Hand-over after my visit to the customer, a specialist maker of bomb-disposal equipment who sells through dealers to police and army squads. They want a radio-controlled tracked bomb-disposal robot with an arm, a gripper and cameras, so that nobody has to walk up to a suspect package. They expect to sell 100 a year.

**Getting there.** It rides in a van: at most 1,800 mm long as stowed, 1,400 mm high with its aerials off, and 250 kg for the ramp. It must pass an 850 mm doorway. For train aisles the crew may refit it by hand, without tools, to pass a 520 mm gap. It needs 4.5 km/h on level tarmac and must climb 40° stairs, refitted if need be. It works in rain and mud.

**Working.** It lifts 11 kg at full stretch ahead, reaches 1.1 m beyond its own front, down to the floor, and grips a package 250 mm wide. One camera must see from 1.5 m up, over a car's sill or a counter. They ask for four hours of mixed work on a charge. The system is 24 V, as are their chargers.

**What it must take**
- Their disruptor: 25 mm barrel, 200 J of recoil.
- Accessories on a 1¼ inch square hitch shank with a ½ inch pin.
- Their radio: 12 V, 15 W, three SMA aerial ports.

**Safety.** There must be a stop button on the robot. No single mistake or failed part may fire the disruptor.

**Dealers.** They repair with ordinary workshop tools and stock parts, and want to reach the drive electronics without taking off the arm.

**Cost.** Factory cost should stay under 50,000 euros, without radio and disruptor. Processes and suppliers are open.

## Design

**Two footprints in one machine**

The stairs set the running gear. A 250 mm tread at 40° puts the step noses 326 mm apart. A short track drops into every step, while a rigid one long enough to bridge three noses is clumsy on landings. I therefore take a short main track, 344 mm between axles, and hang a tracked flipper of 374 mm on each of its four corners. Level, they give 1,092 mm of track, always on three noses. Raised by 50°, they shorten the running gear from about 1,300 to 1,040 mm.

The belts run 120 mm from the axle to the cleat tips, the longest lever on which a step can bear as they round a pulley. At 220 kg, 40° takes 220 × 9.81 × sin 40° = 1,387 N, or 694 N × 0.12 m = 83 N·m a side. A 1 kW brushless motor with 47 N·m behind its 16:1 gear, through a 13:27 chain, gives 95 N·m after 3% loss. Its 188 rpm becomes 90.5 at the axle, which on tracks, whose cords run 108.5 mm from it, is only 3.7 km/h. Gearing for 4.5 km/h would leave 78 N·m for the stairs, less than they take, so I add 320 mm pneumatic wheels outside the tracks: 5.5 km/h from the same motors. On stairs those wheels would need 111 N·m, so they come off. Each is clamped by a cam lever on a rod that screws into the axle by hand, with three 10 mm pins for the torque. Width over the running gear drops from 733 to 448 mm.

Each traction motor with its shaft fills 156.5 of the 180 mm between the hull's sides, so two cannot lie end to end. The left one drives the rear axle, the right one the front axle, and each main belt takes the drive to the other axle on its side. Mud would make a friction belt slip, so conical lugs engage pockets in the rims, which open into windows that let the mud out.

Flippers and axles share one centre line: each flipper turns on a hollow quill with the axle inside. Lifting half of 231 kg on one pair takes 1,133 N × 0.374 m = 424 N·m, and about 500 with the load forward. One worm and strain wave gear motor of 239 N·m drives both flippers of a pair through 18:52 spur gears, 616 N·m after losses.

Those gears need true centres, which a welded hull does not give. The two 15 mm bulkheads therefore carry all four motors and hang on four ground steel rods. The rod holes and the quill seats are bored after welding. A 2 kN blow on a wheel loads the two axle bearings with 8.5 and 6.5 kN, against static ratings of 44 and 31 kN.

**An arm that folds over the batteries**

A straight arm would stow 2.5 m long, so it folds. The elbow stands 107 mm off the upper tube's line, and the forearm lies back above it. Linear actuators are cheap but cannot give the 210° that folding and reaching ask of shoulder and elbow; strain wave gears can.

At full stretch the load alone takes 108 N × 1.63 m = 176 N·m at the shoulder. With the arm's own weight I estimate 465. A 150 W motor gives 0.41 N·m × 16 × 0.72 × 160 × 0.70 = 529 N·m, rated 525. Elbow and wrist have a 12:1 worm for 410 N·m, against an estimated 270 and 155. The gear set bears 586 on average, so all three joints share one size, drum, cover, hub and set of yoke plates. That is dearer at the wrist, but one joint made 300 times a year suits the cost aim better than three designs.

The upper arm is 70 × 60 × 6 tube. At its weld about 410 N·m gives 15 N/mm², where 6061-T6 yields at about 115, so strength does not govern. At shoulder and elbow, dowels carry the joint torque into the links, reamed through both pieces together; the wrist's cheeks rely on four M6 screws, on which the 480 N·m peak puts 480 / (4 × 0.029) = 4,100 N each. Friction holds about 2,500, so dowels must be added.

The turret turns on a crossed-roller ring of 1,300 N·m static, against the shoulder's 465 and 28 more, as arm and load, about 50 kg, hang from a shoulder 57 mm ahead of the turret's axis. Swinging that up a 20° cross slope takes 493 × sin 20° = 169 N·m; the worm drive gives 165 rated and 200 at its peak. It swings 90° each way, so wires pass up the middle without slip rings.

The hand slides out 150 mm and rolls endlessly. A rod through the hollow spindle pulls the fingers, so no wire crosses the roll. Links of 145 mm open the jaws to 297 mm. Shut, they press with 2,150 N × 17.2 / 145 = 255 N before friction.

Under the folded arm sit two 18 Ah AGM batteries on their sides. A stock 26 Ah block is 125 mm high. On the same mat it would lift the cover to 438 mm even without the foam on top, and the arm's underside is at 434. Lithium would hold more, but costs more and is harder for dealers to ship and stock. I let that decide, which leaves the robot short of its four hours.

**The shot and the view**

Bolted down rigidly, the disruptor would pass its whole kick to the arm. I let the barrel slide in a friction liner instead. Disc springs press the cap on with 1,360 N, and the barrel slips at about 950 N, so 200 J take 210 mm; a rubber buffer follows at 260. The barrel lies 203 mm to the right of the roll axis, which puts 193 N·m on the turret. That is too near its 200 peak for an assumed friction, so softer springs must bring the slip to about 800 N, or 162 N·m, and the slope allowed for a shot is to be worked out.

A fixed 1.5 m camera post would not enter the van. One stock 305 mm actuator lifts the lens only to 1,441 mm, so the mast has two stages.

**Making and servicing it**

At 100 a year I avoid moulds and castings, whose bearing seats would need machining anyway.
- Hull sides, bulkheads, cheeks and flipper plates are laser-cut aluminium plate with bored seats.
- Pulleys, rollers, drums and hubs are turned.
- Axles and gears are alloy steel; the gears are hobbed and hardened, then their bores are ground.
- Pedestal, turret housing and the arm's electronics boxes are milled from block. The pedestal's 79 mm deep pocket has 11 mm corners, so a stout cutter reaches the floor.
- Battery cover, radio lid and camera hoods are folded sheet, arm links are welded tube, and mast guides are acetal.

Motors, gear sets, bearings, belts, wheels and actuators are bought.

Three like driver boards sit in hull, arm and hand on one bus, so no more than 13 wires and three cables cross a pitch joint, in loops of conduit between glands; the firing lead passes the wrist in a loop of its own.

Assembly starts with the welded hull. The drive core is built on the bench and lowered in, then come axles, flippers and belts, electrics and decks, batteries, arm, mast and radio, and the wheels last. A deck hatch opens on the drive electronics with arm and mast in place, once the arm is raised and batteries and tray are off. A flipper belt comes off only after the main belt outside it.

**Against the brief**

- **Stowed length:** met, 1,580 mm from muzzle to rear flippers, or 1,700 with the jaws shut.
- **Height, aerials off:** met, about 1,240 mm at the worst camera tilt. The aerial pole lifts out.
- **Mass:** met on an estimated 220 kg, to be weighed.
- **Doorway and gap:** met, 733 mm on wheels; without them 457 over the tool mount, or about 470 with the firing lead's loop.
- **Refit without tools:** met.
- **Speed:** met by gearing, 5.5 km/h.
- **Stairs:** not shown. 95 against 83 N·m leaves 12 for track friction, to be tested with grip; if that is too little, the chain must be geared lower. Tipping backwards is to be worked out.
- **Reach:** met in length with flippers level, about 1,350 mm at shoulder height and 1,290 on the floor, but missed until the controller can tell that the front flippers bear. Drawing arm and load, about 50 kg, back by 0.25 m to the 1.1 m asked for still leaves 55 − 50 × 0.25 = 42.5 kg·m tipping against 31 holding on the wheelbase, so until then it stops the arm short of that.
- **11 kg at full stretch:** met in torque, but the robot stands only with the front flippers on the ground, so missed until the controller can tell that they bear. On the wheelbase alone I estimate 55 kg·m tipping against 31 holding; on the flippers it is 36 against 99.
- **Package width:** met, 297 mm.
- **Camera height:** met, 1,746 mm on wheels and 40 less on tracks.
- **Four hours:** missed. The batteries hold 2 × 12 × 18 = 432 Wh; at an estimated 140 W that is three hours at best. Four hours take 4 × 140 = 560 Wh and, as that draw is a guess, a quarter more in reserve, so lithium iron phosphate batteries of 700 Wh must replace them; whether a set of that size fits the box, bears the motors' current and suits the customer's chargers is to be checked.
- **24 V and radio:** met, by two 12 V batteries in series, and 2 A at 12 V against the radio's 15 / 12 = 1.25 A.
- **Hitch:** the ½ inch pin fits. The receiver is 32 mm square inside for a 31.75 mm shank, so the fit is to be tested on the tube as delivered. The front flippers' tie rod strikes a fitted shank at about 20°, so the controller must stop them below that.
- **Disruptor:** the 25 mm barrel fits; the recoil brake is to be tested. With the arm upright the barrel lies 0.82 m above the shoulder, where 950 N make 780 N·m against the joint's 610 peak. The arm's own weight takes up to 465 − 176 = 289 N·m of that peak, so shots need empty jaws and the barrel's line within 0.2 m of the shoulder's axis, 479 N·m in all. It must also lie within 0.3 m of the elbow's, 285 + 140 = 425 N·m against 480. The control board has to hold the arming relay open whenever it lies outside.
- **Rain and mud:** to be tested. Axles, flipper pivots and turret have seals, and deck joints sealant.
- **Stop:** met. The button opens the motor contactor and sets the traction brakes.
- **Firing:** missed. Key, arming relay and one fire relay lie in series, all open at rest; faults are to be tested. Once key and arming relay are closed, that lone fire relay could fire the shot by its failure. A second must therefore join it in series, each with its own processor and driver that obey only the code of their own button at the operator's end, so one failed relay or one wrong button leaves the other relay open. The operator arms last all the same.
- **Dealer access:** met. Traction controller and hull driver board lie under the hatch; the contactor lies under the rear deck, which comes off with the mast while the arm stays on.
- **Ordinary tools and stock parts:** keys, spanners, circlip pliers, a press, a reamer for dowelled pieces and a soldering iron do, but belts, worm wheel and machined pieces are made to order, so missed until spares are held for dealers.
- **Cost:** not costed. The shared joint and untooled pieces serve it; lithium batteries will add to it.

Two more limits fall to the software. With the wheels off, 11 kg at full stretch to the side would tip the robot by my estimate. The controller therefore stops arm, turret and flippers short of tipping, ahead as well, reckoning with 11 kg in the jaws and no wheels; how it tells that the front flippers bear is to be worked out. And near the ends of its travel the arm can reach mast and flippers, so the controller keeps it off them.

The model that follows lacks the lithium batteries, the second fire relay, the wrist's dowels, the softer springs and a means to tell that the front flippers bear. Release waits for them all, for a trial of the tipping limits with the robot held by a hoist, and for one of the arming lock and the two fire relays with a lamp on the binding posts in place of the disruptor.

design.py (build123d, millimetres) builds the pieces and their assembly, and ends with product, the parts list, where each made piece names the folder of its shop programs. Part 1 of 6:

FILE: design.py
"""Its front is -x, its left side -y."""
import math
from contextlib import contextmanager
from functools import cache, wraps
from types import SimpleNamespace

from build123d import *


def ring(d, count, start=0):
    """Points on a bolt circle."""
    return [polar(d / 2, start + 360 * k / count) for k in range(count)]


def polar(r, angle):
    return r * math.cos(math.radians(angle)), r * math.sin(math.radians(angle))


def grid(us, vs):
    return [(u, v) for u in us for v in vs]


def both(half, middle=0):
    return middle - half, middle + half


def shifted(points, by):
    return [(u + by[0], v + by[1]) for u, v in points]


# ---------------------------------------------------------------- sizes
# A pair is a span (from, to). Spans of the running gear count outward from the robot's middle plane.

SEAT_FIT, SHAFT_FIT = 0.016, 0.01  # interference of rolling bearings: N7 in the housing, k5 on the shaft
DOWEL_D, DOWEL_L = 6, 16

# Hull
BOW, STERN, HULL_BOTTOM, HULL_CHAMFER, BELLY_T = -310, 274, 66, 50, 6
HULL_SIDE = (90, 102)
DECK = (285, 297)
FLOOR = HULL_BOTTOM + BELLY_T
DECK_SCREWS, HATCH, DECK_SEAM = (-295, -240, -145, -50, 50, 145, 262), both(128), 0.3  # the hatch lies under the batteries
RAIL_SCREWS = grid(both(100), (279,))
LATCH_X, LATCH_SCREWS = -23, grid(both(9.5), (360,))
HITCH_Z, HITCH_T, RECEIVER_SIZE, RECEIVER_L, HITCH_PIN_X, HITCH_PIN_D, TOW_Z = 215, 6, 38, 48, -350, 12.7, 158
DRAIN_AT = (0, 0)
HITCH_SCREWS, TOW_SCREWS = grid(both(62), both(18, HITCH_Z)), grid(both(36), both(15, TOW_Z))
BULKHEAD, BULKHEAD_TOP = (31, 46), 258
# The drive core hangs on four rods, whose holes in the hull's sides are bored with the quills' seats; the belly takes none of its load
UPPER_ROD, LOWER_ROD, ROD_BOSS = (178, 246, 30), (216, 92, 20), 25  # x, z and diameter
ROD_PLAY, ROD_GROOVE, ROD_SPAN = 0.05, 3, (-HULL_SIDE[1] - 2, HULL_SIDE[1] + 7)  # the play keeps the flipper gears' centres within 0.1
KEEPER, KEEPER_SCREWS = (14, 36, 3), grid((0,), both(11))
# Each axle runs in two spherical roller bearings. 2 kN on a wheel loads them with 8.5 and 6.5 kN, of 44 and 31 static.
AXLE_BEARING, QUILL_BEARING, AXLE_SEAT = BULKHEAD, (94, 112), 52  # the quill's locates the axle, the inner one slides in the bulkhead
SHELF, SHELF_SCREWS = (195, 201), (-20, 20)
HULL_BOARD_Y, CONTROLLER_Y, CONTROLLER_SCREWS = -50, 48, grid(both(40), both(30))
CONTACTOR_AT, CONTACTOR_SCREWS = (231, 248), grid(both(27), (0,))

# Running gear
AXLE_X, AXLE_Z = 172, 160
TYRE_R, TYRE_W, WHEEL_MID, RIM_R = 160, 108, 312.5, 76
HUB_BOLTS, DRIVE_PINS = ring(64, 4, 45), ring(70, 3, 60)
PULLEY_R, IDLER_R, PULLEY_W, PULLEY_RECESS, FLANGE_H = 106, 92, 44, 8, 6
FLIPPER_TRACK, MAIN_TRACK = 146.5, 197.5
BELT_W, BELT_T, CLEAT_H, CLEAT_PITCH = 34, 5, 9, 57
ROLLER_R, TENSION_R, ROLLER_W = 32, 30, 43
ROLLER_BEARINGS, ROLLER_BEARING_W, ROLLER_SEAT = (-ROLLER_W / 2, 10), 7, 30 - SEAT_FIT  # two sealed 6903: 5.1 kN static against a roller's 1.1
STUB_D, STUB_SPIGOT, TENSION_BOSS, TAKE_UP, JACK_L = 17, 14, 22, (-10, 4), 30
LUG_D, LUG_H, POCKET_D = (18, 12), 9, 20  # the belts' conical drive lugs, and their pockets in the wheels' rims
IDLER_POCKETS, FLIPPER_POCKETS, MAIN_POCKETS, FLIPPER_LUGS, MAIN_LUGS = 7, 8, 12, 17, 25  # pitches of 85 and 56.8 on the cord line
BACK_BEND = TENSION_R + CLEAT_H + BELT_T
FLIPPER_PLATE, CARRIER = (112, 122), (163, 173)
FLIPPER_REACH, FLIPPER_RANGE, FRONT_ANGLE, REAR_ANGLE = 374, (-90, 50), -6, 1.5
FLIPPER_TENSION, TIE_ROD_AT = (190, 43), (211, -45)  # from the pivot
BELT_SLOPE = math.asin((PULLEY_R - IDLER_R) / FLIPPER_REACH)
FLIPPER_ROLLERS = [(u, (u * math.sin(BELT_SLOPE) - PULLEY_R + ROLLER_R) / math.cos(BELT_SLOPE)) for u in (250, 136)]
MAIN_TENSION, CARRIER_POSTS = (0, 221.5), [(0, 128), (0, 168)]
MAIN_ROLLERS = grid(both(33), (AXLE_Z - PULLEY_R + ROLLER_R,))
QUILL_D, QUILL_SEAT, QUILL_BOLTS = 80, 88, ring(64.5, 6)
QUILL_RING, QUILL_GROOVE_D = 99, 76.7  # a 2 mm O-ring, squeezed by 17%
GEAR, GEAR_MODULE, GEAR_TEETH, PINION_TEETH = (68, 87.8), 2.5, 52, 18
GEAR_BORE, PINION_BORE, PINION = 44, 20.02, (BULKHEAD[1] + 2, GEAR[1])
PINION_LOCK, JACK_ANGLE = 57, 137  # the set screw's place; the line of centres, from the axle
PINION_KEYWAY, PULLEY_KEYWAY = (6, 12.8), (8, 15.8)  # DIN 6885: width, and top from the axis
JACKSHAFT, = shifted([polar(GEAR_MODULE * (GEAR_TEETH + PINION_TEETH) / 2, JACK_ANGLE)], (AXLE_X, AXLE_Z))
JACK_CASE, JACK_PILOT, JACK_SCREWS = 112, 56, ring(76, 4, 45)
TRACTION, TRACTION_SCREWS = (54, 125), ring(78, 4, 45)
CHAIN_MID, CHAIN_PITCH, SPROCKET_TEETH = (BULKHEAD[1] + GEAR[0]) / 2, 12.7, (13, 27)  # size 420: 1.7 kN at rated torque, a twelfth of its strength
MOTOR_HUB, AXLE_HUB = (CHAIN_MID - 5.5, CHAIN_MID + 18.5), (BULKHEAD[1] + 3, CHAIN_MID + 7)  # the sprockets' hubs
CHAIN_W, CHAIN_H, SHOE_X, SHOE_SCREWS = 14.8, 11.8, both(20, 112), both(10, 112)  # 3.6 of room a side, of which the connecting link takes 1.4
FOOT_SHIM = 1  # under the chain shoes

# Deck fittings
COVER_X, COVER_Z, COVER_W = (-153, 156), (320, 421), 204
BATTERY, BATTERY_Y = (150, 161, 87), -14  # the stock YTX20CH-BS case on its side, with its terminals to the right
BATTERY_GAP, DIVIDER, MAT_T, PAD_T = 4.6, (6, 120), 12, 25  # foam takes up the cases' scatter
BOX_MID = sum(COVER_X) / 2
TRAY_SCREWS, STOP_SCREWS, BATTERY_HOLES, FUSE_AT = grid(both(110), both(50)), grid(both(36), (79,)), grid(both(11), (80,)), (92, 84)
PEDESTAL_X, PEDESTAL_Z, PANEL_T = (157, 242), (297, 447), 5
PEDESTAL_FEET, PEDESTAL_HOLES, EARTH_SCREW_AT = grid((169, 230), both(76)), [(217, 54), (205, -22)], (226, 327)
PANEL_SCREWS = grid(both(96), (320, 372, 424))
SWITCH_AT, KEY_AT, RADIO_SOCKET_AT, PANEL_GLAND_AT, CHARGE_AT = (58, 352), (14, 392), (-20, 384), (-18, 335), (14, 350)
STOP_AT = (212, 70)  # on the pedestal's roof beside the mast, open to a palm from above
FIRING_BOARD, POST_STUD = (64, 48), 7
CONTROL_BOARD, CONTROL_HOLES, CONTROL_AT = (116, 116), grid(both(53), both(53)), (169, 31, 372)
DRIVER_BOARD, DRIVER_HOLES, SPACER_H = (100, 70), grid(both(45), both(30)), 6
SPEAKER_X, SPEAKER_Z, SPEAKER_SCREWS, SPEAKER_HOLE = (99, 179), (339, 423), grid((191,), (366, 402)), (175, 322)
DRIVE_CAMERA_AT, MICROPHONE_AT, FOOT_SCREWS = (-289, 75), (-261, -72), grid(both(9), (0,))
DECK_GLAND = (-161.5, -72)

# The boards' sockets: family, place, turn, and nets from pin 1
BUS = "VM +24V BUS_A VIDEO GND ARMED BUS_B VIDEO_RETURN"
BUS_SOCKET = "Mini-Fit Versa Color, red key"  # the motors' plugs have as many pins, but don't go in
DRIVER_SOCKETS = {
    "J1": (BUS_SOCKET, (-43, -6.5), 90, BUS), "J2": (BUS_SOCKET, (43, -6.5), -90, BUS),
    **{f"J{k + 2}": ("Mini-Fit", (26 * (k - 2), 28.8), 0, f"+5V M{k}_CLOCK M{k}_DATA GND M{k}_P BRAKES M{k}_BRAKE M{k}_N") for k in (1, 2, 3)},
    "J6": ("Micro-Fit", (14.5, -28.8), 0, "CAMERA PAN_P LAMP_P TILT_P CAMERA_24V LENS_A GND PAN_N LAMP_N TILT_N GND LENS_B"),
    "J7": ("Micro-Fit", (33.5, -28.8), 0, "LIGHT_24V ARMED BUS_A LIGHT GND BUS_B")}
FIRING_SOCKETS = {"J1": ("Micro-Fit", (0, 0), 0, "ARMED BUS_A GND BUS_B")}
CONTROL_SOCKETS = {
    "J1": ("Mini-Fit", (6, -32), 0, "VM +24V STOP DRIVE_TX STOP GND GND COIL - GND"), "J2": ("Mini-Fit", (-16, -32), 0, BUS),
    "J3": ("Micro-Fit", (20, 46), 0, "STOP_FEED STOP"), "J4": ("Micro-Fit", (-46, 4), 0, "RADIO_12V RADIO_TX RADIO_VIDEO MIC GND RADIO_RX GND AUDIO"),
    "J5": ("Micro-Fit", (-43, 34), 0, "CAMERA CAMERA_24V UPPER_P LAMP_P TILT_P PAN_P LENS_A GND GND UPPER_N LAMP_N TILT_N PAN_N LENS_B"),
    "J6": ("Micro-Fit", (-34, -14), 0, "LOWER_P - LOWER_N -"), "J7": ("JST XH", (-50, -24), 0, "SPEAKER GND"), "J8": ("JST XH", (-34, -36), 0, "MIC_12V MIC GND"),
    "J9": ("Micro-Fit", (4, 46), 0, "KEY_FEED KEY")}

# Turret
TURRET_X, TURRET_D, TABLE_D, TURRET_TOP, TABLE = -251, 118, 116, 352, (353, 360, 373.5)
SLEW_BORE, SLEW_D, SLEW, SLEW_OUTER, SLEW_INNER = 40, 112, (DECK[1] - 3, DECK[1] + 19), ring(97, 8, 22.5), ring(56, 6)
NECK_D, NECK_PILOT, NECK_SEAL = 70, 36, 85  # six M8 keep the neck shut to 1,100 N m, against the arm's 480
TURRET_FEET = grid((52,), both(44)) + grid((78,), both(40))
WORM_AT, WORM_MODULE, WORM_D, WHEEL_TEETH, WHEEL_W = (58.3, 332), 2.5, 26, 36, 18
WORM_LEAD, WORM_ANGLE = math.pi * WORM_MODULE, math.degrees(math.atan(WORM_MODULE / WORM_D))
WORM_THREAD, WORM_ROOT_W = both(18), 1.9
WORM_BOX, WORM_SCREWS = 53, grid(both(18), both(13))
WORM_SEAT_D, WORM_SEATS = 12 + SHAFT_FIT, [(0.5 - WORM_BOX, 10 - WORM_BOX), (WORM_BOX - 10, WORM_BOX - 0.5)]  # for 7201 bearings
WORM_SHIM = (22, 32, 0.5)  # bore, outside, and thickness as drawn: it is picked at assembly to take up the bearings' end play

# Arm. Spans count toward the robot's left.
SHOULDER, UPPER_ANGLE, ELBOW, FORE_ANGLE, FOREARM, HAND_ANGLE = (-308, 440), 11, (410, 107), 6.3, 330, 2.7
DRUM_D, CHEEK, YOKE, YOKE_R = 135, (30, 40), (48, 58), 42
RIGHT_YOKE = (-53, -43)  # close to its cheek, so the shoulder's gear motor passes the battery cover as the turret turns
COVER_SCREWS, COVER_DOWELS, HUB_SCREWS = ring(122, 12, 15), ring(124, 2, 120), ring(72, 8, 22.5)
SPLINE_SCREWS, CUP_SCREWS, BOSS_SCREWS, RETAINER_SCREWS = ring(120, 12), ring(46, 10), ring(34, 3), ring(84, 6)
HUB_DOWELS, BLOCK_DOWELS, SHOULDER_DOWELS = ring(72, 2, 90), [(82, -15), (104, 15)], grid((26, 80), (-73,))
BOSS_D, BOSS_END, ADAPTER_T, MOTOR_SCREWS = 44, RIGHT_YOKE[0] - 2, 6, ring(62, 4, 45)
ADAPTER_PILOT, MOTOR_PILOT, INPUT_HEX = 1.5, 22, 12
MOTOR_TURN = {"shoulder": 0, "elbow": -120, "wrist": -20}
BLOCK, BLOCK_H, BLOCK_SCREWS, BLOCK_GLAND = (76, 110), 76, grid((85, 101), both(28)), (93, 0)
CAP_SCREWS = grid(both(14), (0,))
UPPER_TUBE, FORE_TUBE = (70, 60, 6), (72, 76, 6)  # height, width, wall
SHOULDER_FEET, SHOULDER_GLAND = grid((14, 40, 92), (-73,)), (78, -46)
ELBOW_FEET, ELBOW_GLAND = grid((-40, -12), both(21, -ELBOW[1])), (-26, -ELBOW[1])
ELBOW_DOWELS = shifted(grid((0,), both(25.5)) + grid(both(19), (0,)), ELBOW_GLAND)  # at the peak 480 N m each bears on the tube with 85 N/mm2
HAND_DROP = 9
WRIST_FEET, WRIST_GLAND = grid((-77,), both(29, -HAND_DROP)), (-77, -HAND_DROP)
DRIVER_BOX, BOX_LID_SCREWS, BOX_FEET, BOX_PORT = (132, 84, 58), grid(both(61), both(37)), grid(both(30), (0,)), 56
ARM_BOX_AT, REST_AT = (242, 9), 166
POST_BOX, POST_BOX_SCREWS, BINDING_POSTS = (80, 68, 40), [(-35, 29), (35, -29)], grid((-10, 4, 18), both(18))

# Hand: x runs back to the wrist axis, z = 0 is the roll axis.
WRIST_BOX, BOX_SIZE, BOX_WALL = (-441, -95), 92, 5.2
BOX_TOP = BOX_SIZE / 2
CARRIAGE, CARRIAGE_SIZE, CARRIAGE_WALL, STRIP_T, STRIP_SCREWS = (-442, -150), 75, 3, 3, (-430, -165)
NOSE, NOSE_LIP, ROLL_SCREWS = (-458, -442, -418), 3, grid(both(29), both(29))
ROLL_BACK, GRIP_PLATE_T, GRIP_PLATE_SCREWS, GRIP_SCREWS = -338, 6, ring(54, 3, 90), ring(28, 3, 90)
PALM, PALM_H, PALM_BOLTS = (-540, -472), 60, grid((0,), both(20))
OUTER_PIVOT, INNER_PIVOT, LINK, LINK_T, LINK_R = (-498, 40), (-530, 16), 145, 6, 8
OPEN_ANGLE, SHUT_ANGLE, CRANK = 81, -2, 23
CRANK_SWING = (OPEN_ANGLE - SHUT_ANGLE) / 2
GRIP_STROKE = 2 * polar(CRANK, CRANK_SWING)[1]
CRANK_PIN = polar(CRANK, 90 + CRANK_SWING + SHUT_ANGLE)
CROSSHEAD_X, CROSSHEAD_HALF = OUTER_PIVOT[0] - GRIP_STROKE / 2, 10
JAW = [(-120, -7.9), (-80, -7.9), (-55, 10), (-28, -7.9), (-12, -7.9)]
PAD_X, PAD_SCREWS = (-269, -117), grid((-257, -129), (-17, 0, 17))
PAD_HOLES, WRIST_SPARES = [(-213, -7), (-160, 22)], grid((-228, -212), (-32,))
WRIST_SIDE_SPARES, NOSE_SPARES, ACCESSORY_SCREW_AT = grid((-415, -385), (0,)), grid(both(34), both(34)), (-368, -8)
HAND_BOX_X, HAND_GLANDS = -163, grid(both(16), (44,))
PUSHER_AT, PUSHER_LENGTH, PUSHER_SCREWS, EXTENSION = (-190, -31, 60), 252, [(-10, 6), (10, 6)], 150
BRACKET_SCREWS, HAND_HEAD_AT = grid((-292,), (-6, 16)), (-358, 5, 122)
TOOL_AT, TOOL_D, MOUNT_X = (203, 74), 25, (-189, -141)  # outside the circle that the open jaws sweep, and 75 outboard of the wrist's motor
MUZZLE, BREECH, BREECH_D = -674, (-140, -78), 38
MOUNT_MID, MOUNT_FOOT, LIGHT_LUG = sum(MOUNT_X) / 2, BOX_TOP + 11, (110, 122)
MOUNT_FEET, CLAMP_SCREWS = grid(both(16, MOUNT_MID), both(32)), grid(both(15, MOUNT_MID), both(21, TOOL_AT[0]))
MOUNT_DOWELS, LINER_D, RECOIL = grid((MOUNT_MID,), both(34)), 29, 260
DISC_SPRING, DISC_COUNT, SHOULDER_L = (16, 8.2, 0.6), 12, 30
LIGHT_FEET, LIGHT_SCREWS, LIGHT_Z = grid((-180, -168), (80,)), grid((-215, -195), (174,)), 174

# Mast and camera heads
MAST_AT, MAST_STROKE = (210, -60), 305
OUTER_TUBE, MIDDLE_TUBE, INNER_TUBE = (55, 2, (457, 801)), (45, 2, (345, 827)), (35, 2, (360, 918))  # size, wall, span
MAST_RIM, WIPER_T = (OUTER_TUBE[2][1], OUTER_TUBE[2][1] + 5), 3
GUIDE, GUIDE_PEGS, PEG_D = (30, 140, 2.9), (-130, -22), 8  # width, length, thickness; pegs below a tube's top
FUNNEL_H, FUNNEL_SPIGOT, CORD_COIL, CORD_TURNS = 8, 6, 10.5, 42  # the cord's coil is 27 across, 250 long when closed and 530 to 1,140 in the mast
MAST_FEET = [(-42, -34), (-42, 42), (24, 42)]
LIFT_OFFSET, LIFT_LENGTH, LIFT_SCREWS, UPPER_LIFT_Z = 47, 370, [(-9, -8), (9, 8)], 865
COLLAR, STRAP_X, MAST_PLATE, POST = (827, 837), (-36, -20), (918, 933), (933, 1050)
SPIGOT_D, SPIGOT, SPIGOT_LOCK_Z, DIMPLE_R, WING_SCREW_L = 25, (995, 1058), 1010, 10, 20
HEAD_SOCKET_Z = SPIGOT[0] - 4
POST_SPARES = grid(both(20), (SPIGOT_LOCK_Z,)) + [(15, POST[0] + 6)]
POST_COVER, POST_COVER_SCREWS, LIFT_LEAD_AT = (27, 32), grid(both(21.5), (966,)), (8, 956)
POST_SCREWS, PAN_SCREWS, PAN_BLOCK_H = grid(both(22.5), both(22.5)), grid(both(20), both(14)), 14
HEAD_X, HEAD_Y, HEAD_TOP, HEAD_FLOOR, HEAD_WALL, HEAD_SHEET = (-27, 76), (-31, 37), 105, (1, 11), (29, 37), 2
HEAD_INSIDE = (HEAD_X[0] + 2.5, HEAD_X[1] - 2.5)
TILT_AT, MAST_TILT, HAND_TILT, HAND_PAN = (-2, 68), 19, 78, 12
SERVO_SCREWS, WALL_SCREWS, HOOD_SCREWS = [(-13, 15), (-13, -15), (20, -15)], grid((-12, 60), (6,)), grid((-2, 45), (6,))
CAMERA_Y, CAMERA_LID_SCREWS, LENS_Y = (38, 98), grid(both(46), (42, 94)), 72
LAMP_SCREWS, MODULE_SCREWS = grid((0, 20), (LENS_Y,)), grid((-34, -18), (LENS_Y,))

# Radio
RADIO_X, RADIO_Z, RADIO_W = (334, 431), (415, 633), 190
RADIO_MID = sum(RADIO_Z) / 2
RADIO_ARMS, ARM_ROOT_SCREWS, ARM_TIP_SCREWS = (-18, 60), (416, 429), (431, 455)
RADIO_SCREWS, RADIO_LID_SCREWS = grid(both(68), (490, 590)), range(434, 615, 45)
MODULE_POINTS = grid((-75, -25, 25, 75), both(45))  # in the lid, for further radio modules
JUNCTION_AT, JUNCTION_SCREWS = (387, -50), grid(both(15), (0,))
POLE_AT, POLE_D, POLE_WALL, POLE_Z = (367, -42), 25, 2.5, (655, 1158)
SOCKET_SIZE, SOCKET_Z, SOCKET_FEET, COLLAR_SCREWS = 44, (633, 745), grid(both(14), both(14)), [(-16, -16), (16, 16)]
AERIAL_JACKS, THUMB_Z, WHIPS, ROD_HINGE = grid((401,), (-66, -42, -18)), 715, [(2, -85), (6, 85)], (42, 1148)
JACK_SPAN, WHIP_JACK, ROD_JACK = (-12, 16), -30, (0, -31, 112)  # the mouths of the coaxial sockets
RADIO_TOP, RADIO_PORTS = 570, [(352 + 14 * k, 22 + 14 * k) for k in range(3)]

# ---------------------------------------------------------------- features
ALU, SHEET_ALU, STEEL, STAINLESS = "aluminium 6061-T6", "aluminium 5052-H32", "alloy steel 42CrMo4", "stainless steel 303"
BRONZE, ACETAL = "phosphor bronze", "acetal (POM)"
SILVER, BRIGHT, DARK, BLACK, GREY = "aluminium", "stainless steel", "blackened steel", "black plastic", "#56636f paint"
BLACK_ALU = "#17181b anodised aluminium"
CUT = Mode.SUBTRACT
PITCH = {3: 0.5, 4: 0.7, 5: 0.8, 6: 1, 8: 1.25, 10: 1.5, 12: 1.75, 16: 2}
CLEARANCE = {3: 3.4, 4: 4.5, 5: 5.5, 6: 6.6, 8: 9, 10: 11}
CAP_HEAD = {3: 5.5, 4: 7, 5: 8.5, 6: 10, 8: 13, 10: 16}
PIECES = {}  # name: its line in the parts list
DRAWINGS = {}  # name: its hole table, threads, turned profile or folds, and the solid before drilling
OPEN = []  # the drawing of the piece that is being built


def piece(name=None, **entry):
    """Enters a make_ function in the parts list, and keeps its drawing."""
    def enter(make):
        title = name or make.__name__[5:].replace("_", " ").capitalize()

        @cache
        @wraps(make)
        def build():
            OPEN.append(SimpleNamespace(holes=[], threads=[], blank=None, profile=None, folds=None, section=None))
            part = make()
            drawing = DRAWINGS[title] = OPEN.pop()
            drawing.part, drawing.blank = part, drawing.blank or part
            PIECES[title] = {**entry, **({} if "bought" in entry else {"folder": make.__name__[5:]}),
                             **({"threads": drawing.threads} if drawing.threads else {})}
            return part
        build.title = title
        return build
    return enter


def made(material=ALU, finish=SILVER, **more):
    return piece(material=material, finish=finish, **more)


def bought(label, finish, grams, material="steel", **more):
    return piece(bought=label, finish=finish, grams=grams, material=material, **more)


def spot(point, axis, level):
    """A point of a view along that axis, at that level."""
    u, v = point
    return Vector({"x": (level, u, v), "y": (u, level, v), "z": (u, v, level)}[axis])


def outline(*corners):
    """A face through corners (u, v) or (u, v, radius)."""
    face = Face(Wire.make_polygon([c[:2] for c in corners]))
    for u, v, radius in (c for c in corners if len(c) > 2 and c[2]):
        face = face.fillet_2d(radius, [face.vertices().sort_by_distance((u, v, 0))[0]])
    return face


def around(*wheels):
    """The face inside a taut line, anticlockwise round circles (u, v, r); a negative r lies outside it."""
    edges, normals = [], []
    for (u, v, r), (u2, v2, r2) in zip(wheels, wheels[1:] + wheels[:1]):
        normals.append(math.degrees(math.atan2(v2 - v, u2 - u) - math.acos((r - r2) / math.hypot(u2 - u, v2 - v))))
    on = lambda wheel, angle: Vector(wheel[:2]) + Vector(polar(wheel[2], angle))
    for k, wheel in enumerate(wheels):
        a, b = normals[k - 1], normals[k]
        sweep = (b - a) % 360 if wheel[2] > 0 else -((a - b) % 360)
        if wheel[2]:
            edges.append(Edge.make_three_point_arc(on(wheel, a), on(wheel, a + sweep / 2), on(wheel, b)))
        edges.append(Edge.make_line(on(wheel, b), on(wheels[(k + 1) % len(wheels)], b)))
    return Face(Wire(edges))


def rect(us, vs, r=0):
    return outline((us[0], vs[0], r), (us[1], vs[0], r), (us[1], vs[1], r), (us[0], vs[1], r))


def prism(faces, mode=Mode.ADD, **span):
    """Extrudes over x=, y= or z=(from, to); the sketch's u and v are the other two axes."""
    (axis, (a, b)), = span.items()
    plane = {"x": Plane.YZ.offset(a), "y": Plane.XZ.offset(-a), "z": Plane.XY.offset(a)}[axis]
    faces = faces if isinstance(faces, list) else [faces]
    extrude([plane * f for f in faces], abs(b - a), dir=spot((0, 0), axis, b - a).normalized(), mode=mode)


def block(x, y, z, r=0, mode=Mode.ADD):
    prism(rect(x, y, r), mode, z=z)


def disc(d, at=((0, 0),), bore=0, mode=Mode.ADD, **span):
    face = Face(Wire.make_circle(d / 2), [Wire.make_circle(bore / 2)] if bore else [])
    prism([Pos(*p) * face for p in at], mode, **span)


def hexagon(flats, at=((0, 0),), mode=Mode.ADD, **span):
    prism([outline(*shifted(ring(flats / math.cos(math.pi / 6), 6), p)) for p in at], mode, **span)


def turned(*steps):
    """Revolves about z a profile of (diameter, z) or (diameter, z, chamfer)."""
    corners, points = [Vector(s[0] / 2, s[1]) for s in steps], []
    for k, (step, here) in enumerate(zip(steps, corners)):
        beside = (corners[k - 1], corners[(k + 1) % len(steps)])
        points += [here + (p - here).normalized() * step[2] for p in beside] if len(step) > 2 else [here]
    OPEN[-1].profile = [(p.X, p.Y) for p in points]
    revolve(Plane.XZ * outline(*OPEN[-1].profile), Axis.Z)


def box_tube(u, v, wall, **span):
    """A length of square-cornered aluminium tube."""
    OPEN[-1].section = (u, v, wall, span)
    prism(Face(rect(both(u / 2), both(v / 2)).outer_wire(), [rect(both(u / 2 - wall), both(v / 2 - wall)).outer_wire()]), **span)


def folded(path, t, r):
    """The section of a strip whose outside follows the path, which turns left; r is the inner radius."""
    points = [Vector(p) for p in path]
    normals = [(b - a).normalized().rotate(Axis.Z, 90) for a, b in zip(points, points[1:])]
    inner = [p + (m + n) * (t / (1 + m.dot(n))) for p, m, n in zip(points, normals[:1] + normals, normals + normals[-1:])]
    side = lambda line, radius: [(p.X, p.Y, radius * (0 < k < len(line) - 1)) for k, p in enumerate(line)]
    return outline(*side(points, r + t), *side(inner, r)[::-1])


def tray(length, width, height, t, flanges=(0, 90, 180, 270), ends=None):
    """A sheet on z = 0 with its edges folded up at a radius of one thickness, and relieved corners; ends: their height, if it differs."""
    inset, heights = 2 * t + 0.5, {turn: height if turn % 180 else ends or height for turn in flanges}
    OPEN[-1].folds = (length, width, heights, t, flanges, inset)
    block(both(length / 2 - inset), both(width / 2 - inset), (0, t))
    for turn in (0, 90, 180, 270):
        out, half = (width / 2, length / 2) if turn % 180 else (length / 2, width / 2)
        low, high = (half - inset * ((turn + side) % 360 in flanges) for side in (-90, 90))
        path = [(out - inset, 0), (out, 0), (out, heights.get(turn))][:2 + (turn in flanges)]
        add(Rot(0, 0, turn) * Solid.extrude(Plane.XZ.offset(low) * folded(path, t, t), (0, low + high, 0)))


def drill(points, d, sink=None, cone=0, thread=0, ream=False, screw=None, count=1, **span):
    """Holes along x=, y= or z=(mouth, end). sink: a counterbore (d, depth); cone: a countersink's diameter; thread: a pitch; count: times round z."""
    (axis, (a, b)), = span.items()
    drawing, depth, tools = OPEN[-1], abs(b - a), []
    drawing.blank = drawing.blank or Compound(list(solids()))
    for point, turn in grid(points, [360 * k / count for k in range(count)]):
        way = spot((0, 0), axis, b - a).normalized().rotate(Axis.Z, turn)
        mouth = Plane(spot(point, axis, a).rotate(Axis.Z, turn), z_dir=way)
        drawing.holes.append(SimpleNamespace(at=mouth.origin, way=way, d=d, depth=depth, sink=sink, cone=cone, thread=thread, ream=ream, screw=screw))
        tools.append(Solid.make_cylinder(d / 2, depth, mouth))
        if sink:
            tools.append(Solid.make_cylinder(sink[0] / 2, sink[1], mouth))
        if cone:
            tools.append(Solid.make_cone(cone / 2, d / 2, (cone - d) / 2, mouth))
        if screw == "dowel":
            tools.append(Solid.make_cylinder((d - 0.3) / 2, depth + 0.8, mouth))
        if thread:
            tools.append(Solid.make_cylinder((d - thread) / 2, depth + 2.5 * thread, mouth))
            drawing.threads.append({"male": False, "d": d, "pitch": thread, "from": tuple(mouth.origin), "to": tuple(spot(point, axis, b))})
    add(tools, mode=CUT)


def tap(points, m, pitch=None, **span):
    drill(points, m, thread=pitch or PITCH[m], **span)


def clear(points, m, sunk=0, flush=False, tag="", **span):
    """Clearance holes for screws: plain, counterbored so deep, or countersunk."""
    drill(points, CLEARANCE[m], sink=sunk and (CAP_HEAD[m] + 1, sunk), cone=flush * 2.24 * m, screw=(m, tag), **span)


def spare_holes(points, **span):
    """Mounting points for accessories, shut by screws."""
    drill(points, 4, thread=PITCH[4], screw=(4, "spare"), **span)


def dowel_holes(points, **span):
    drill(points, DOWEL_D, ream=True, screw="dowel", **span)


def keyway(width, top, span):
    block((0, top), both(width / 2), span, mode=CUT)


def stud(m, at=((0, 0),), pitch=None, **span):
    (axis, (a, b)), = span.items()
    disc(m, at, **span)
    OPEN[-1].threads += [{"male": True, "d": m, "pitch": pitch or PITCH[m], "from": tuple(spot(p, axis, a)), "to": tuple(spot(p, axis, b))} for p in at]


def involute(module, teeth, backlash=0.15, helix=0, raised=(0, 0)):
    """The section of a 20 degree gear, with a tooth on +x; raised: how far root and tip stand above the standard."""
    pitch, pressure = module * teeth / 2 / math.cos(math.radians(helix)), math.radians(20)
    base, root, tip = pitch * math.cos(pressure), pitch - 1.25 * module + raised[0], pitch + module + raised[1]
    inv = lambda a: math.tan(a) - a
    half = lambda r: math.degrees(math.pi / 2 / teeth - backlash / 2 / pitch + inv(pressure) - inv(math.acos(min(1, base / r))))
    low, edges = max(base, root), []
    for k in range(teeth):
        at = lambda r, side, k=k: polar(r, 360 * k / teeth + side * half(r))
        for side in (-1, 1):
            edges.append(Edge.make_three_point_arc(*(at(r, side) for r in (low, (low + tip) / 2, tip))))
            if low > root:
                edges.append(Edge.make_line(at(root, side), at(low, side)))
        edges += [Edge.make_line(at(tip, -1), at(tip, 1)), Edge.make_line(at(root, 1), at(root, -1, k + 1))]
    return Face(Wire(edges))


# ---------------------------------------------------------------- standard parts
# Cap screws are class 12.9, zinc-flake coated, the others A4-70. All go in with medium thread locker, which has no join of its own
SCREW_NAMES = {"ISO4762": "Cap screw", "ISO10642": "Flush screw", "ISO7380": "Button screw", "ISO4017": "Hex bolt", "ISO4026": "Set screw"}
CAP, FLUSH, BUTTON, HEX, GRUB = SCREW_NAMES


@cache
def fastener(kind, m, length):
    @piece(f"{SCREW_NAMES[kind]} M{m}x{length}", bought=f"{kind} M{m}x{length}", finish="zinc steel" if kind == CAP else BRIGHT)
    def make_screw():
        top = {CAP: m, BUTTON: 0.55 * m}.get(kind, 0)
        head = {CAP: [(m, 0), (CAP_HEAD[m], 0), (CAP_HEAD[m], top)], FLUSH: [(m, -0.62 * m), (2.24 * m, 0)],
                BUTTON: [(m, 0), (1.9 * m, 0), (1.75 * m, 0.4 * top), (0.8 * m, top)]}.get(kind, [(m, 0)])
        with BuildPart() as p:
            turned((0, -length), (m, -length, 0.1 * m), *head, (0, top))
            if kind == HEX:
                hexagon(CAP_HEAD[m], z=(0, 0.66 * m))
            else:
                hexagon((0.8 if kind == CAP else 0.55) * m, mode=CUT, z=(top - 0.45 * m, top))
        return p.part
    return make_screw


@cache
def sleeve(name, label, bore, d, width, finish=BRIGHT, **more):
    """A plain bought ring: washer, spacer, seal or bearing ring."""
    @piece(name, bought=label, finish=finish, **more)
    def make_ring():
        with BuildPart() as p:
            disc(d, bore=bore, z=(0, width))
        return p.part
    return make_ring


def rolling_bearing(number):
    bore, d, width = {6004: (20, 42, 12), 6005: (25, 47, 12), 7201: (12, 32, 10), 6802: (15, 24, 5), 6903: (17, 30, 7), 21304: (20, 52, 15), 22205: (25, 52, 18)}[number]
    split, sizes = bore + 0.32 * (d - bore), f"{bore}x{d}x{width}"
    label = (f"BEARING {number}" if number < 6900 else f"BEARING {number} 2RS, stainless, {sizes}" if number < 7000
             else f"angular contact ball bearing {number} B, {sizes}, sealed" if number < 8000
             else f"spherical roller bearing {number}, {sizes}, greased")
    return (sleeve(f"Bearing {number} outer", label, split + 0.5, d, width, DARK if number == 6903 else BRIGHT),
            sleeve(f"Bearing {number} inner", label, bore, split, width))


@cache
def circlip(label, groove, d, t):
    @piece(f"Circlip {groove:.0f}", bought=label, finish=DARK, flexible=True, material="spring steel")
    def make_circlip():
        with BuildPart() as p:
            disc(d, bore=groove, z=(0, t))
            block((0, d), both(2.6), (0, t), mode=CUT)
        return p.part
    return make_circlip


@cache
def gland(m, bore):
    @piece(f"Gland M{m} for {bore}", bought=f"nickel-plated cable gland M{m}x1.5, multi-hole insert for a {bore} mm bundle", finish=BRIGHT, material="brass", grams=m + 4)
    def make_gland():
        with BuildPart() as p:
            turned((0, 3), (m + 3, 3), (m + 3, 18, 2.5), (0, 18))
            hexagon(m + 3, z=(0, 4))
            stud(m, pitch=1.5, z=(0, -6))
            disc(bore, mode=CUT, z=(-6, 18))
        return p.part
    return make_gland


TIE_MOUNT_H = 4


@bought("self-adhesive cable tie mount 12 x 12", "white plastic", 0.4, "PA6")
def make_tie_mount():
    with BuildPart() as p:
        block(both(6), both(6), (0, 1.2), 1)
        block(both(4), both(2.5), (0, TIE_MOUNT_H))
        block(both(2.2), both(2.5), (1.2, TIE_MOUNT_H - 1), mode=CUT)
    return p.part


@cache
def thin_nut(m):
    @piece(f"Thin nut M{m}", bought=f"ISO4035 M{m}", finish=BRIGHT)
    def make_thin_nut():
        with BuildPart() as p:
            hexagon({6: 10, 16: 24}[m], z=(0, m / 2))
            disc(m, mode=CUT, z=(0, m / 2))
        return p.part
    return make_thin_nut


CLINCH_HOLE = 4.2


@piece("Clinch nut M3", bought="CLINCH M3", finish=BRIGHT)
def make_clinch_nut():
    with BuildPart() as p:
        turned((3, -0.9), (CLINCH_HOLE, -0.9), (CLINCH_HOLE, 0), (6.3, 0), (6.3, 1.5), (3, 1.5))
    return p.part


@bought("low-head shoulder screw 20 x 40, M16, class 12.9", "zinc steel", 145)
def make_idler_screw():
    with BuildPart() as p:
        turned((0, 0), (19.99, 0), (19.99, 40), (26, 40), (26, 46, 0.8), (0, 46))
        stud(16, z=(0, -20))
        hexagon(10, mode=CUT, z=(41, 46))
    return p.part


@bought("hardened dowel pin 6 x 16, 0.03 oversize", BRIGHT, 3.5)
def make_dowel():
    with BuildPart() as p:
        turned((0, -DOWEL_L), (DOWEL_D + 0.03, -DOWEL_L, 0.6), (DOWEL_D + 0.03, 0, 0.4), (0, 0))
    return p.part


# ---------------------------------------------------------------- hull
def hull_path():
    knee = HULL_BOTTOM + HULL_CHAMFER
    return [(BOW, DECK[0]), (BOW, knee), (BOW + HULL_CHAMFER, HULL_BOTTOM), (STERN - HULL_CHAMFER, HULL_BOTTOM), (STERN, knee), (STERN, DECK[0])]


AXLES = grid(both(AXLE_X), (AXLE_Z,))
BULKHEAD_MID, SIDE_MID, BELLY_R = sum(BULKHEAD) / 2, sum(HULL_SIDE) / 2, 10
BOSS_TOP = UPPER_ROD[1] + ROD_BOSS
KEEPERS = {(x, z, d): grid(both(x + side * (d / 2 - ROD_GROOVE + KEEPER[0] / 2 + 0.3)), (z,)) for (x, z, d), side in ((UPPER_ROD, 1), (LOWER_ROD, -1))}


def rod_holes(span):
    for x, z, d in (UPPER_ROD, LOWER_ROD):
        drill(grid(both(x), (z,)), d, ream=True, z=span)


@made(SHEET_ALU)
def make_belly():
    with BuildPart() as p:
        prism(folded(hull_path(), BELLY_T, BELLY_R), y=both(HULL_SIDE[0]))
        clear([(side * x, -side * CHAIN_MID) for side in (1, -1) for x in SHOE_SCREWS], 6, z=(HULL_BOTTOM, FLOOR))
        tap([DRAIN_AT], 12, 1.5, z=(HULL_BOTTOM, FLOOR))
        tap(HITCH_SCREWS + TOW_SCREWS, 6, x=(BOW, BOW + BELLY_T))
    return p.part


@bought("breather drain plug M12x1.5, IP66", BRIGHT, 12, "brass")
def make_drain_plug():
    """Lets out what condenses in hull and mast"""
    with BuildPart() as p:
        hexagon(17, z=(0, 5))
        stud(12, pitch=1.5, z=(0, -BELLY_T))
        disc(4, mode=CUT, z=(-BELLY_T, 5))
    return p.part


@made()
def make_hitch_plate():
    span = (BOW - HITCH_T, BOW)
    with BuildPart() as p:
        prism(rect(both(72), both(28, HITCH_Z), 5), x=span)
        prism(rect(both(16.5), both(16.5, HITCH_Z)), CUT, x=span)  # the shank goes on to the hull, 40 behind the pin
        clear(HITCH_SCREWS, 6, x=span)
    return p.part


@made()
def make_receiver():
    """Takes accessories with a 1 1/4 inch square hitch shank."""
    root, half = BOW - HITCH_T, RECEIVER_SIZE / 2
    with BuildPart() as p:
        box_tube(RECEIVER_SIZE, RECEIVER_SIZE, 3, x=(root - RECEIVER_L, root))
        drill([(HITCH_PIN_X, 0)], 13.5, y=(-half, half))
    return p.part


CLIP_Y = RECEIVER_SIZE / 2 + 2


@bought("bent hitch pin 1/2 inch x 70, stainless", BRIGHT, 125)
def make_hitch_pin():
    with BuildPart() as p:
        with BuildLine():
            FilletPolyline((0, 45, 0), (0, -42, 0), (0, -56, -42), radius=14)
        with BuildSketch(Plane.XZ.offset(-45)):
            Circle(HITCH_PIN_D / 2)
        sweep()
        disc(17, y=(-CLIP_Y - 3, -CLIP_Y))
        disc(2.5, [(0, CLIP_Y)], mode=CUT, z=both(HITCH_PIN_D))
    return p.part


@bought("spring clip (R-clip) 2.4 for 1/2 inch pins", BRIGHT, 4, "spring steel", flexible=True)
def make_hitch_clip():
    with BuildPart() as p:
        with BuildLine(Plane.XZ.offset(-CLIP_Y)):
            FilletPolyline((0, -22), (0, 34), (-13, 34), (-HITCH_PIN_D / 2 - 1.1, 4), (-HITCH_PIN_D / 2 - 1.1, -6), (-12, -18), radius=4)
        with BuildSketch(Plane.XY.offset(-22)), Locations((0, CLIP_Y)):
            Circle(1.2)
        sweep()
    return p.part


@bought("folding lashing ring on a plate 88 x 46, stainless", BRIGHT, 140)
def make_tow_ring():
    face = BOW - 4
    with BuildPart() as p:
        prism(rect(both(44), both(23, TOW_Z), 5), x=(face, BOW))
        prism(Face(rect(both(27), both(18, TOW_Z), 12).outer_wire(), [rect(both(21), both(12, TOW_Z), 6).outer_wire()]), x=(face - 6, face))
        prism(rect((face - 9, face), both(6, TOW_Z + 15), 3), y=both(12))
        clear(TOW_SCREWS, 6, x=(face, BOW))
    return p.part


def hull_side(rear, inner_screws=(), outer_screws=()):
    """Seen from outside; rear is the sign of x at the stern."""
    path, inward = [(rear * x, z) for x, z in hull_path()], HULL_SIDE[::-1]
    with BuildPart() as p:
        prism(outline(path[0], *[(*c, BELLY_R + BELLY_T) for c in path[1:-1]], path[-1]), z=HULL_SIDE)
        drill(AXLES, QUILL_SEAT, ream=True, z=inward)
        rod_holes(inward)
        tap(CARRIER_POSTS, 8, z=inward)
        tap(RAIL_SCREWS, 4, z=(HULL_SIDE[1], HULL_SIDE[1] - 8))
        tap([(rear * x, SIDE_MID) for x in DECK_SCREWS], 5, y=(DECK[0], DECK[0] - 12))
        if inner_screws:
            tap(inner_screws, 4, z=(HULL_SIDE[0], HULL_SIDE[0] + 8))
        if outer_screws:
            tap(outer_screws, 5, z=(HULL_SIDE[1], HULL_SIDE[1] - 8))
    return p.part


@made()
def make_left_hull_side():
    return hull_side(1, outer_screws=[s for places in KEEPERS.values() for at in places for s in shifted(KEEPER_SCREWS, at)])


@made()
def make_right_hull_side():
    return hull_side(-1, shifted(CONTACTOR_SCREWS, (-CONTACTOR_AT[0], CONTACTOR_AT[1])))


def deck_plate(span, openings):
    block(span, both(HULL_SIDE[1]), DECK, 2)
    prism(openings, CUT, z=DECK)
    clear(grid([x for x in DECK_SCREWS if span[0] < x < span[1]], both(SIDE_MID)), 5, sunk=5.5, tag="rim", z=DECK[::-1])


@made()
def make_front_deck():
    with BuildPart() as p:
        deck_plate((BOW, HATCH[0] - DECK_SEAM), [Pos(TURRET_X, 0) * Face(Wire.make_circle(40))])
        drill([(TURRET_X, 0)], SLEW_D, z=(DECK[1], SLEW[0]))
        clear(shifted(SLEW_OUTER + TURRET_FEET, (TURRET_X, 0)), 6, tag="turret", z=DECK)
        tap([DECK_GLAND], 12, 1.5, z=DECK[::-1])
        drill([DRIVE_CAMERA_AT, MICROPHONE_AT], 8, z=DECK[::-1])
        clear(shifted(FOOT_SCREWS, DRIVE_CAMERA_AT) + shifted(FOOT_SCREWS, MICROPHONE_AT), 4, z=DECK)
    return p.part


@made()
def make_deck_hatch():
    """Opens on the hull's board, controller and chains while arm and mast stay on."""
    with BuildPart() as p:
        deck_plate(HATCH, [around(*[(*at, 8.5) for at in shifted(BATTERY_HOLES, (BOX_MID, 0))])])
        tap(shifted(TRAY_SCREWS + STOP_SCREWS, (BOX_MID, 0)), 5, z=DECK[::-1])
    return p.part


@made()
def make_rear_deck():
    with BuildPart() as p:
        deck_plate((HATCH[1] + DECK_SEAM, STERN), [Pos(*at) * Face(Wire.make_circle(17)) for at in PEDESTAL_HOLES])
        clear(PEDESTAL_FEET, 6, sunk=6, z=DECK)
    return p.part


@made()
def make_bulkhead():
    """Carries one traction gear motor, both flipper gear motors and the axles' inner bearings"""
    jacks, inward, (x, z, _) = grid(both(JACKSHAFT[0]), JACKSHAFT[1:]), BULKHEAD[::-1], LOWER_ROD
    half = [(x + 16, z - 16, 16), (x + 16, 130, 30), (UPPER_ROD[0] + ROD_BOSS, BOSS_TOP, 22), (162, BOSS_TOP, 12), (149, BULKHEAD_TOP, 12), (64, BULKHEAD_TOP, 10), (56, SHELF[0], 4)]
    with BuildPart() as p:
        prism(outline(*half, *[(-u, v, r) for u, v, r in half[::-1]]), z=BULKHEAD)
        prism(around((-TRACTION[0], TRACTION[1], 52), (-TRACTION[0], 0, 52)), CUT, z=BULKHEAD)
        drill([TRACTION], 28, ream=True, z=inward)
        drill(AXLES, AXLE_SEAT, ream=True, z=inward)
        drill(jacks, JACK_PILOT, ream=True, z=inward)
        rod_holes(inward)
        clear([s for jack in jacks for s in shifted(JACK_SCREWS, jack)], 6, sunk=7, tag="flipper", z=inward)
        clear(shifted(TRACTION_SCREWS, TRACTION), 6, sunk=7, tag="traction", z=inward)
        tap(grid(both(UPPER_ROD[0]), (BULKHEAD_MID,)), 6, y=(BOSS_TOP, UPPER_ROD[1] + UPPER_ROD[2] / 2 - 3))
        tap(grid(SHELF_SCREWS, (BULKHEAD_MID,)), 4, y=(SHELF[0], SHELF[0] - 8))
    return p.part


def core_rod(hole):
    (low, top), d = ROD_SPAN, hole - ROD_PLAY
    groove, a, b = hole - 2 * ROD_GROOVE, HULL_SIDE[1] - 0.1, HULL_SIDE[1] + KEEPER[2] + 0.1
    with BuildPart() as p:
        turned((0, low), (d, low, 1), (d, a), (groove, a), (groove, b), (d, b), (d, top, 0.8), (0, top))
        tap([(0, 0)], 8, z=(top, top - 12))  # for a puller
    return p.part

@made(STEEL, DARK)
def make_upper_core_rod():
    """Takes the inner axle bearings' load to the hull's sides, with 120 N/mm2 at 2 kN a wheel. Its right end is free to slide, in sealant"""
    return core_rod(UPPER_ROD[2])


@made(STEEL, DARK)
def make_lower_core_rod():
    return core_rod(LOWER_ROD[2])


@made()
def make_rod_keeper():
    """Lies in a core rod's groove on the hull's left side"""
    width, length, t = KEEPER
    with BuildPart() as p:
        block(both(width / 2), both(length / 2), (0, t), 3)
        clear(KEEPER_SCREWS, 5, z=(t, 0))
    return p.part


@made()
def make_shelf():
    """Leads the traction controller's heat into the bulkheads, and carries the hull's driver board"""
    with BuildPart() as p:
        block(both(51), both(87), SHELF, 4)
        clear(grid(SHELF_SCREWS, both(BULKHEAD_MID)), 4, flush=True, z=SHELF[::-1])
        tap(shifted(DRIVER_HOLES, (0, HULL_BOARD_Y)) + shifted(CONTROLLER_SCREWS, (0, CONTROLLER_Y)), 3, z=SHELF[::-1])
    return p.part


# ---------------------------------------------------------------- traction and flipper drives
TRACTION_UNIT = "brushless flat motor 24 V 1000 W 47 A with planetary gear 16:1, 188 rpm, 47 N m, Hall sensors and spring brake"
# 0.41 N m at 3,500 rpm, through the worm (80%) and the strain wave gear (70%), gives 239 N m
FLIPPER_UNIT = "gear motor 24 V 150 W, worm 6.5:1 into a size 32 strain wave gear 160:1, 239 N m, through shaft, spring brake, multi-turn absolute encoder"
TRACTION_TAIL, TRACTION_SHAFT = BULKHEAD[0] - 112, (BULKHEAD[0] - 26, MOTOR_HUB[1])


@bought(TRACTION_UNIT, "black paint", 4200)
def make_traction_motor():
    tail, face, seat = TRACTION_TAIL, BULKHEAD[0], TRACTION_SHAFT[0] - 0.1
    with BuildPart() as p:
        turned((0, tail), (84, tail, 3), (84, tail + 18), (100, tail + 18, 3), (100, face, 1), (27.9, face), (27.9, face + 6), (17.1, face + 6), (17.1, seat), (0, seat))
        tap(TRACTION_SCREWS, 6, z=(face, face - 14))
    return p.part


@bought(TRACTION_UNIT, BRIGHT, 120)
def make_traction_shaft():
    low, top = TRACTION_SHAFT
    with BuildPart() as p:
        turned((0, low), (17, low), (17, top, 0.5), (0, top))
        block((6, 10.5), both(2.5), (MOTOR_HUB[0], top - 2))
    return p.part


@bought(FLIPPER_UNIT, "#6f8296 paint", 4600)
def make_flipper_motor():
    face, ends = BULKHEAD[0], both(BULKHEAD[1] - 1)
    with BuildPart() as p:
        disc(JACK_CASE, z=both(face))
        disc(JACK_PILOT - 0.03, z=ends)  # these bosses hold the shaft's bearings, and centre the case in the bulkheads
        disc(54, [(-28, 0)], x=(0, 150))
        disc(20.1, mode=CUT, z=ends)
        for side in (1, -1):
            tap(JACK_SCREWS, 6, z=(side * face, side * (face - 14)))
    return p.part


@bought(FLIPPER_UNIT, BRIGHT, 435)
def make_flipper_shaft():
    with BuildPart() as p:
        turned((0, -87), (20, -87, 0.5), (20, 87, 0.5), (0, 87))
        for side in (1, -1):
            block((7, 12.5), both(3), (side * (PINION[0] + 1), side * 85))
    return p.part


def sprocket_r(teeth):
    return round(CHAIN_PITCH * teeth / 2 / math.pi, 1)


def sprocket_teeth(teeth):
    """Teeth to the pitch circle"""
    r, step = sprocket_r(teeth), 360 / teeth
    prism(outline(*[polar(r - drop, (k + part) * step) for k in range(teeth) for part, drop in ((-0.35, 3.9), (-0.15, 0), (0.15, 0), (0.35, 3.9))]), z=both(2.9, CHAIN_MID))


@bought("sprocket 420, 13 teeth, bore 17 with keyway", DARK, 150)
def make_motor_sprocket():
    with BuildPart() as p:
        sprocket_teeth(SPROCKET_TEETH[0])
        disc(32, z=MOTOR_HUB)
        disc(17.02, mode=CUT, z=MOTOR_HUB)
        keyway(5, 10.8, MOTOR_HUB)
        tap([(0, MOTOR_HUB[1] - 6)], 5, x=(-16, -8))
    return p.part


@bought("sprocket 420, 27 teeth, hexagon bore 22", DARK, 440)
def make_axle_sprocket():
    low, top = AXLE_HUB[0] + 0.2, AXLE_HUB[1] - 0.1
    with BuildPart() as p:
        sprocket_teeth(SPROCKET_TEETH[1])
        turned((0, low), (44, low, 0.5), (44, top, 0.5), (0, top))
        hexagon(22.1, mode=CUT, z=AXLE_HUB)
    return p.part


def chain_loop(more):
    return around((*TRACTION, sprocket_r(SPROCKET_TEETH[0]) + more), (AXLE_X, AXLE_Z, sprocket_r(SPROCKET_TEETH[1]) + more))


@bought("roller chain 420, 22 kN, greased, 40 links", DARK, 300)
def make_chain():
    with BuildPart() as p:
        prism(chain_loop(CHAIN_H / 2), z=both(CHAIN_W / 2, CHAIN_MID))
        prism(chain_loop(-CHAIN_H / 2), CUT, z=both(CHAIN_W / 2, CHAIN_MID))
        prism(chain_loop(0), CUT, z=both(3.2, CHAIN_MID))
    return p.part


@made(ACETAL, "white plastic")
def make_chain_shoe():
    """Shims raise it under the chain's lower run to take up slack and wear."""
    foot, span = FLOOR + FOOT_SHIM, both(7.5, CHAIN_MID)
    with BuildPart() as p:
        block(SHOE_X, (foot, TRACTION[1]), span, 2)
        prism(chain_loop(CHAIN_H / 2 + 0.1), CUT, z=span)
        tap(grid(SHOE_SCREWS, (CHAIN_MID,)), 6, y=(foot, foot + 12))
    return p.part


@made(STEEL, DARK)
def make_flipper_pinion():
    tip = GEAR_MODULE * (PINION_TEETH + 2)
    with BuildPart() as p:
        turned((PINION_BORE, PINION[0], 0.5), (35, PINION[0], 0.5), (35, GEAR[0]), (tip, GEAR[0]), (tip, GEAR[1]), (PINION_BORE, GEAR[1], 0.5))
        tap([(0, PINION_LOCK)], 5, x=(-17.5, -9))
        prism(Face(Wire.make_circle(tip), [involute(GEAR_MODULE, PINION_TEETH).outer_wire()]), CUT, z=GEAR)
        keyway(*PINION_KEYWAY, PINION)
    return p.part


@made(STEEL, DARK)
def make_flipper_gear():
    tip = GEAR_MODULE * (GEAR_TEETH + 2)
    with BuildPart() as p:
        turned((GEAR_BORE, GEAR[0], 0.5), (tip, GEAR[0]), (tip, GEAR[1]), (GEAR_BORE, GEAR[1], 0.5))
        tap(QUILL_BOLTS, 8, z=GEAR[::-1])
        prism(Face(Wire.make_circle(tip), [involute(GEAR_MODULE, GEAR_TEETH).outer_wire()]), CUT, z=GEAR)
    return p.part


@made(BRONZE, "bronze")
def make_quill_bush():
    with BuildPart() as p:
        turned((QUILL_D, 88, 0.5), (QUILL_SEAT + 0.06, 88, 0.8), (QUILL_SEAT + 0.06, HULL_SIDE[1]), (98, HULL_SIDE[1]), (98, 104, 0.3), (QUILL_D, 104, 0.8))
    return p.part


@made(STAINLESS, BRIGHT)
def make_quill():
    """The flipper's hollow pivot: the axle runs inside it."""
    face, d, (a, b) = FLIPPER_PLATE[0], QUILL_D - 0.1, both(1.35, QUILL_RING)
    with BuildPart() as p:
        turned((36, 84), (43.95, 84, 0.5), (43.95, GEAR[1]), (d, GEAR[1], 0.8), (d, a), (QUILL_GROOVE_D, a), (QUILL_GROOVE_D, b), (d, b),
               (d, 104.1), (99, 104.1, 0.5), (99, face, 0.5), (AXLE_SEAT - SEAT_FIT, face, 0.5), (AXLE_SEAT - SEAT_FIT, QUILL_BEARING[0]), (36, QUILL_BEARING[0]))
        drill(QUILL_BOLTS, 8.5, z=(face, GEAR[1]))
    return p.part


@bought("O-ring 76 x 2 NBR", "black rubber", 1, "rubber", flexible=True)
def make_quill_ring():
    with BuildPart() as p:
        Torus(QUILL_GROOVE_D / 2 + 1, 1)
    return p.part


PULLEY_STACK = (FLIPPER_TRACK - PULLEY_W / 2, MAIN_TRACK + PULLEY_W / 2)
AXLE_END, KEY_SPAN = 224, (132, 212)  # with the wheels off, the axles' ends and the roller caps make the robot's width
JOURNAL_D, JOURNAL = 25 + SHAFT_FIT, (QUILL_BEARING[0] + 1.5, QUILL_BEARING[1])
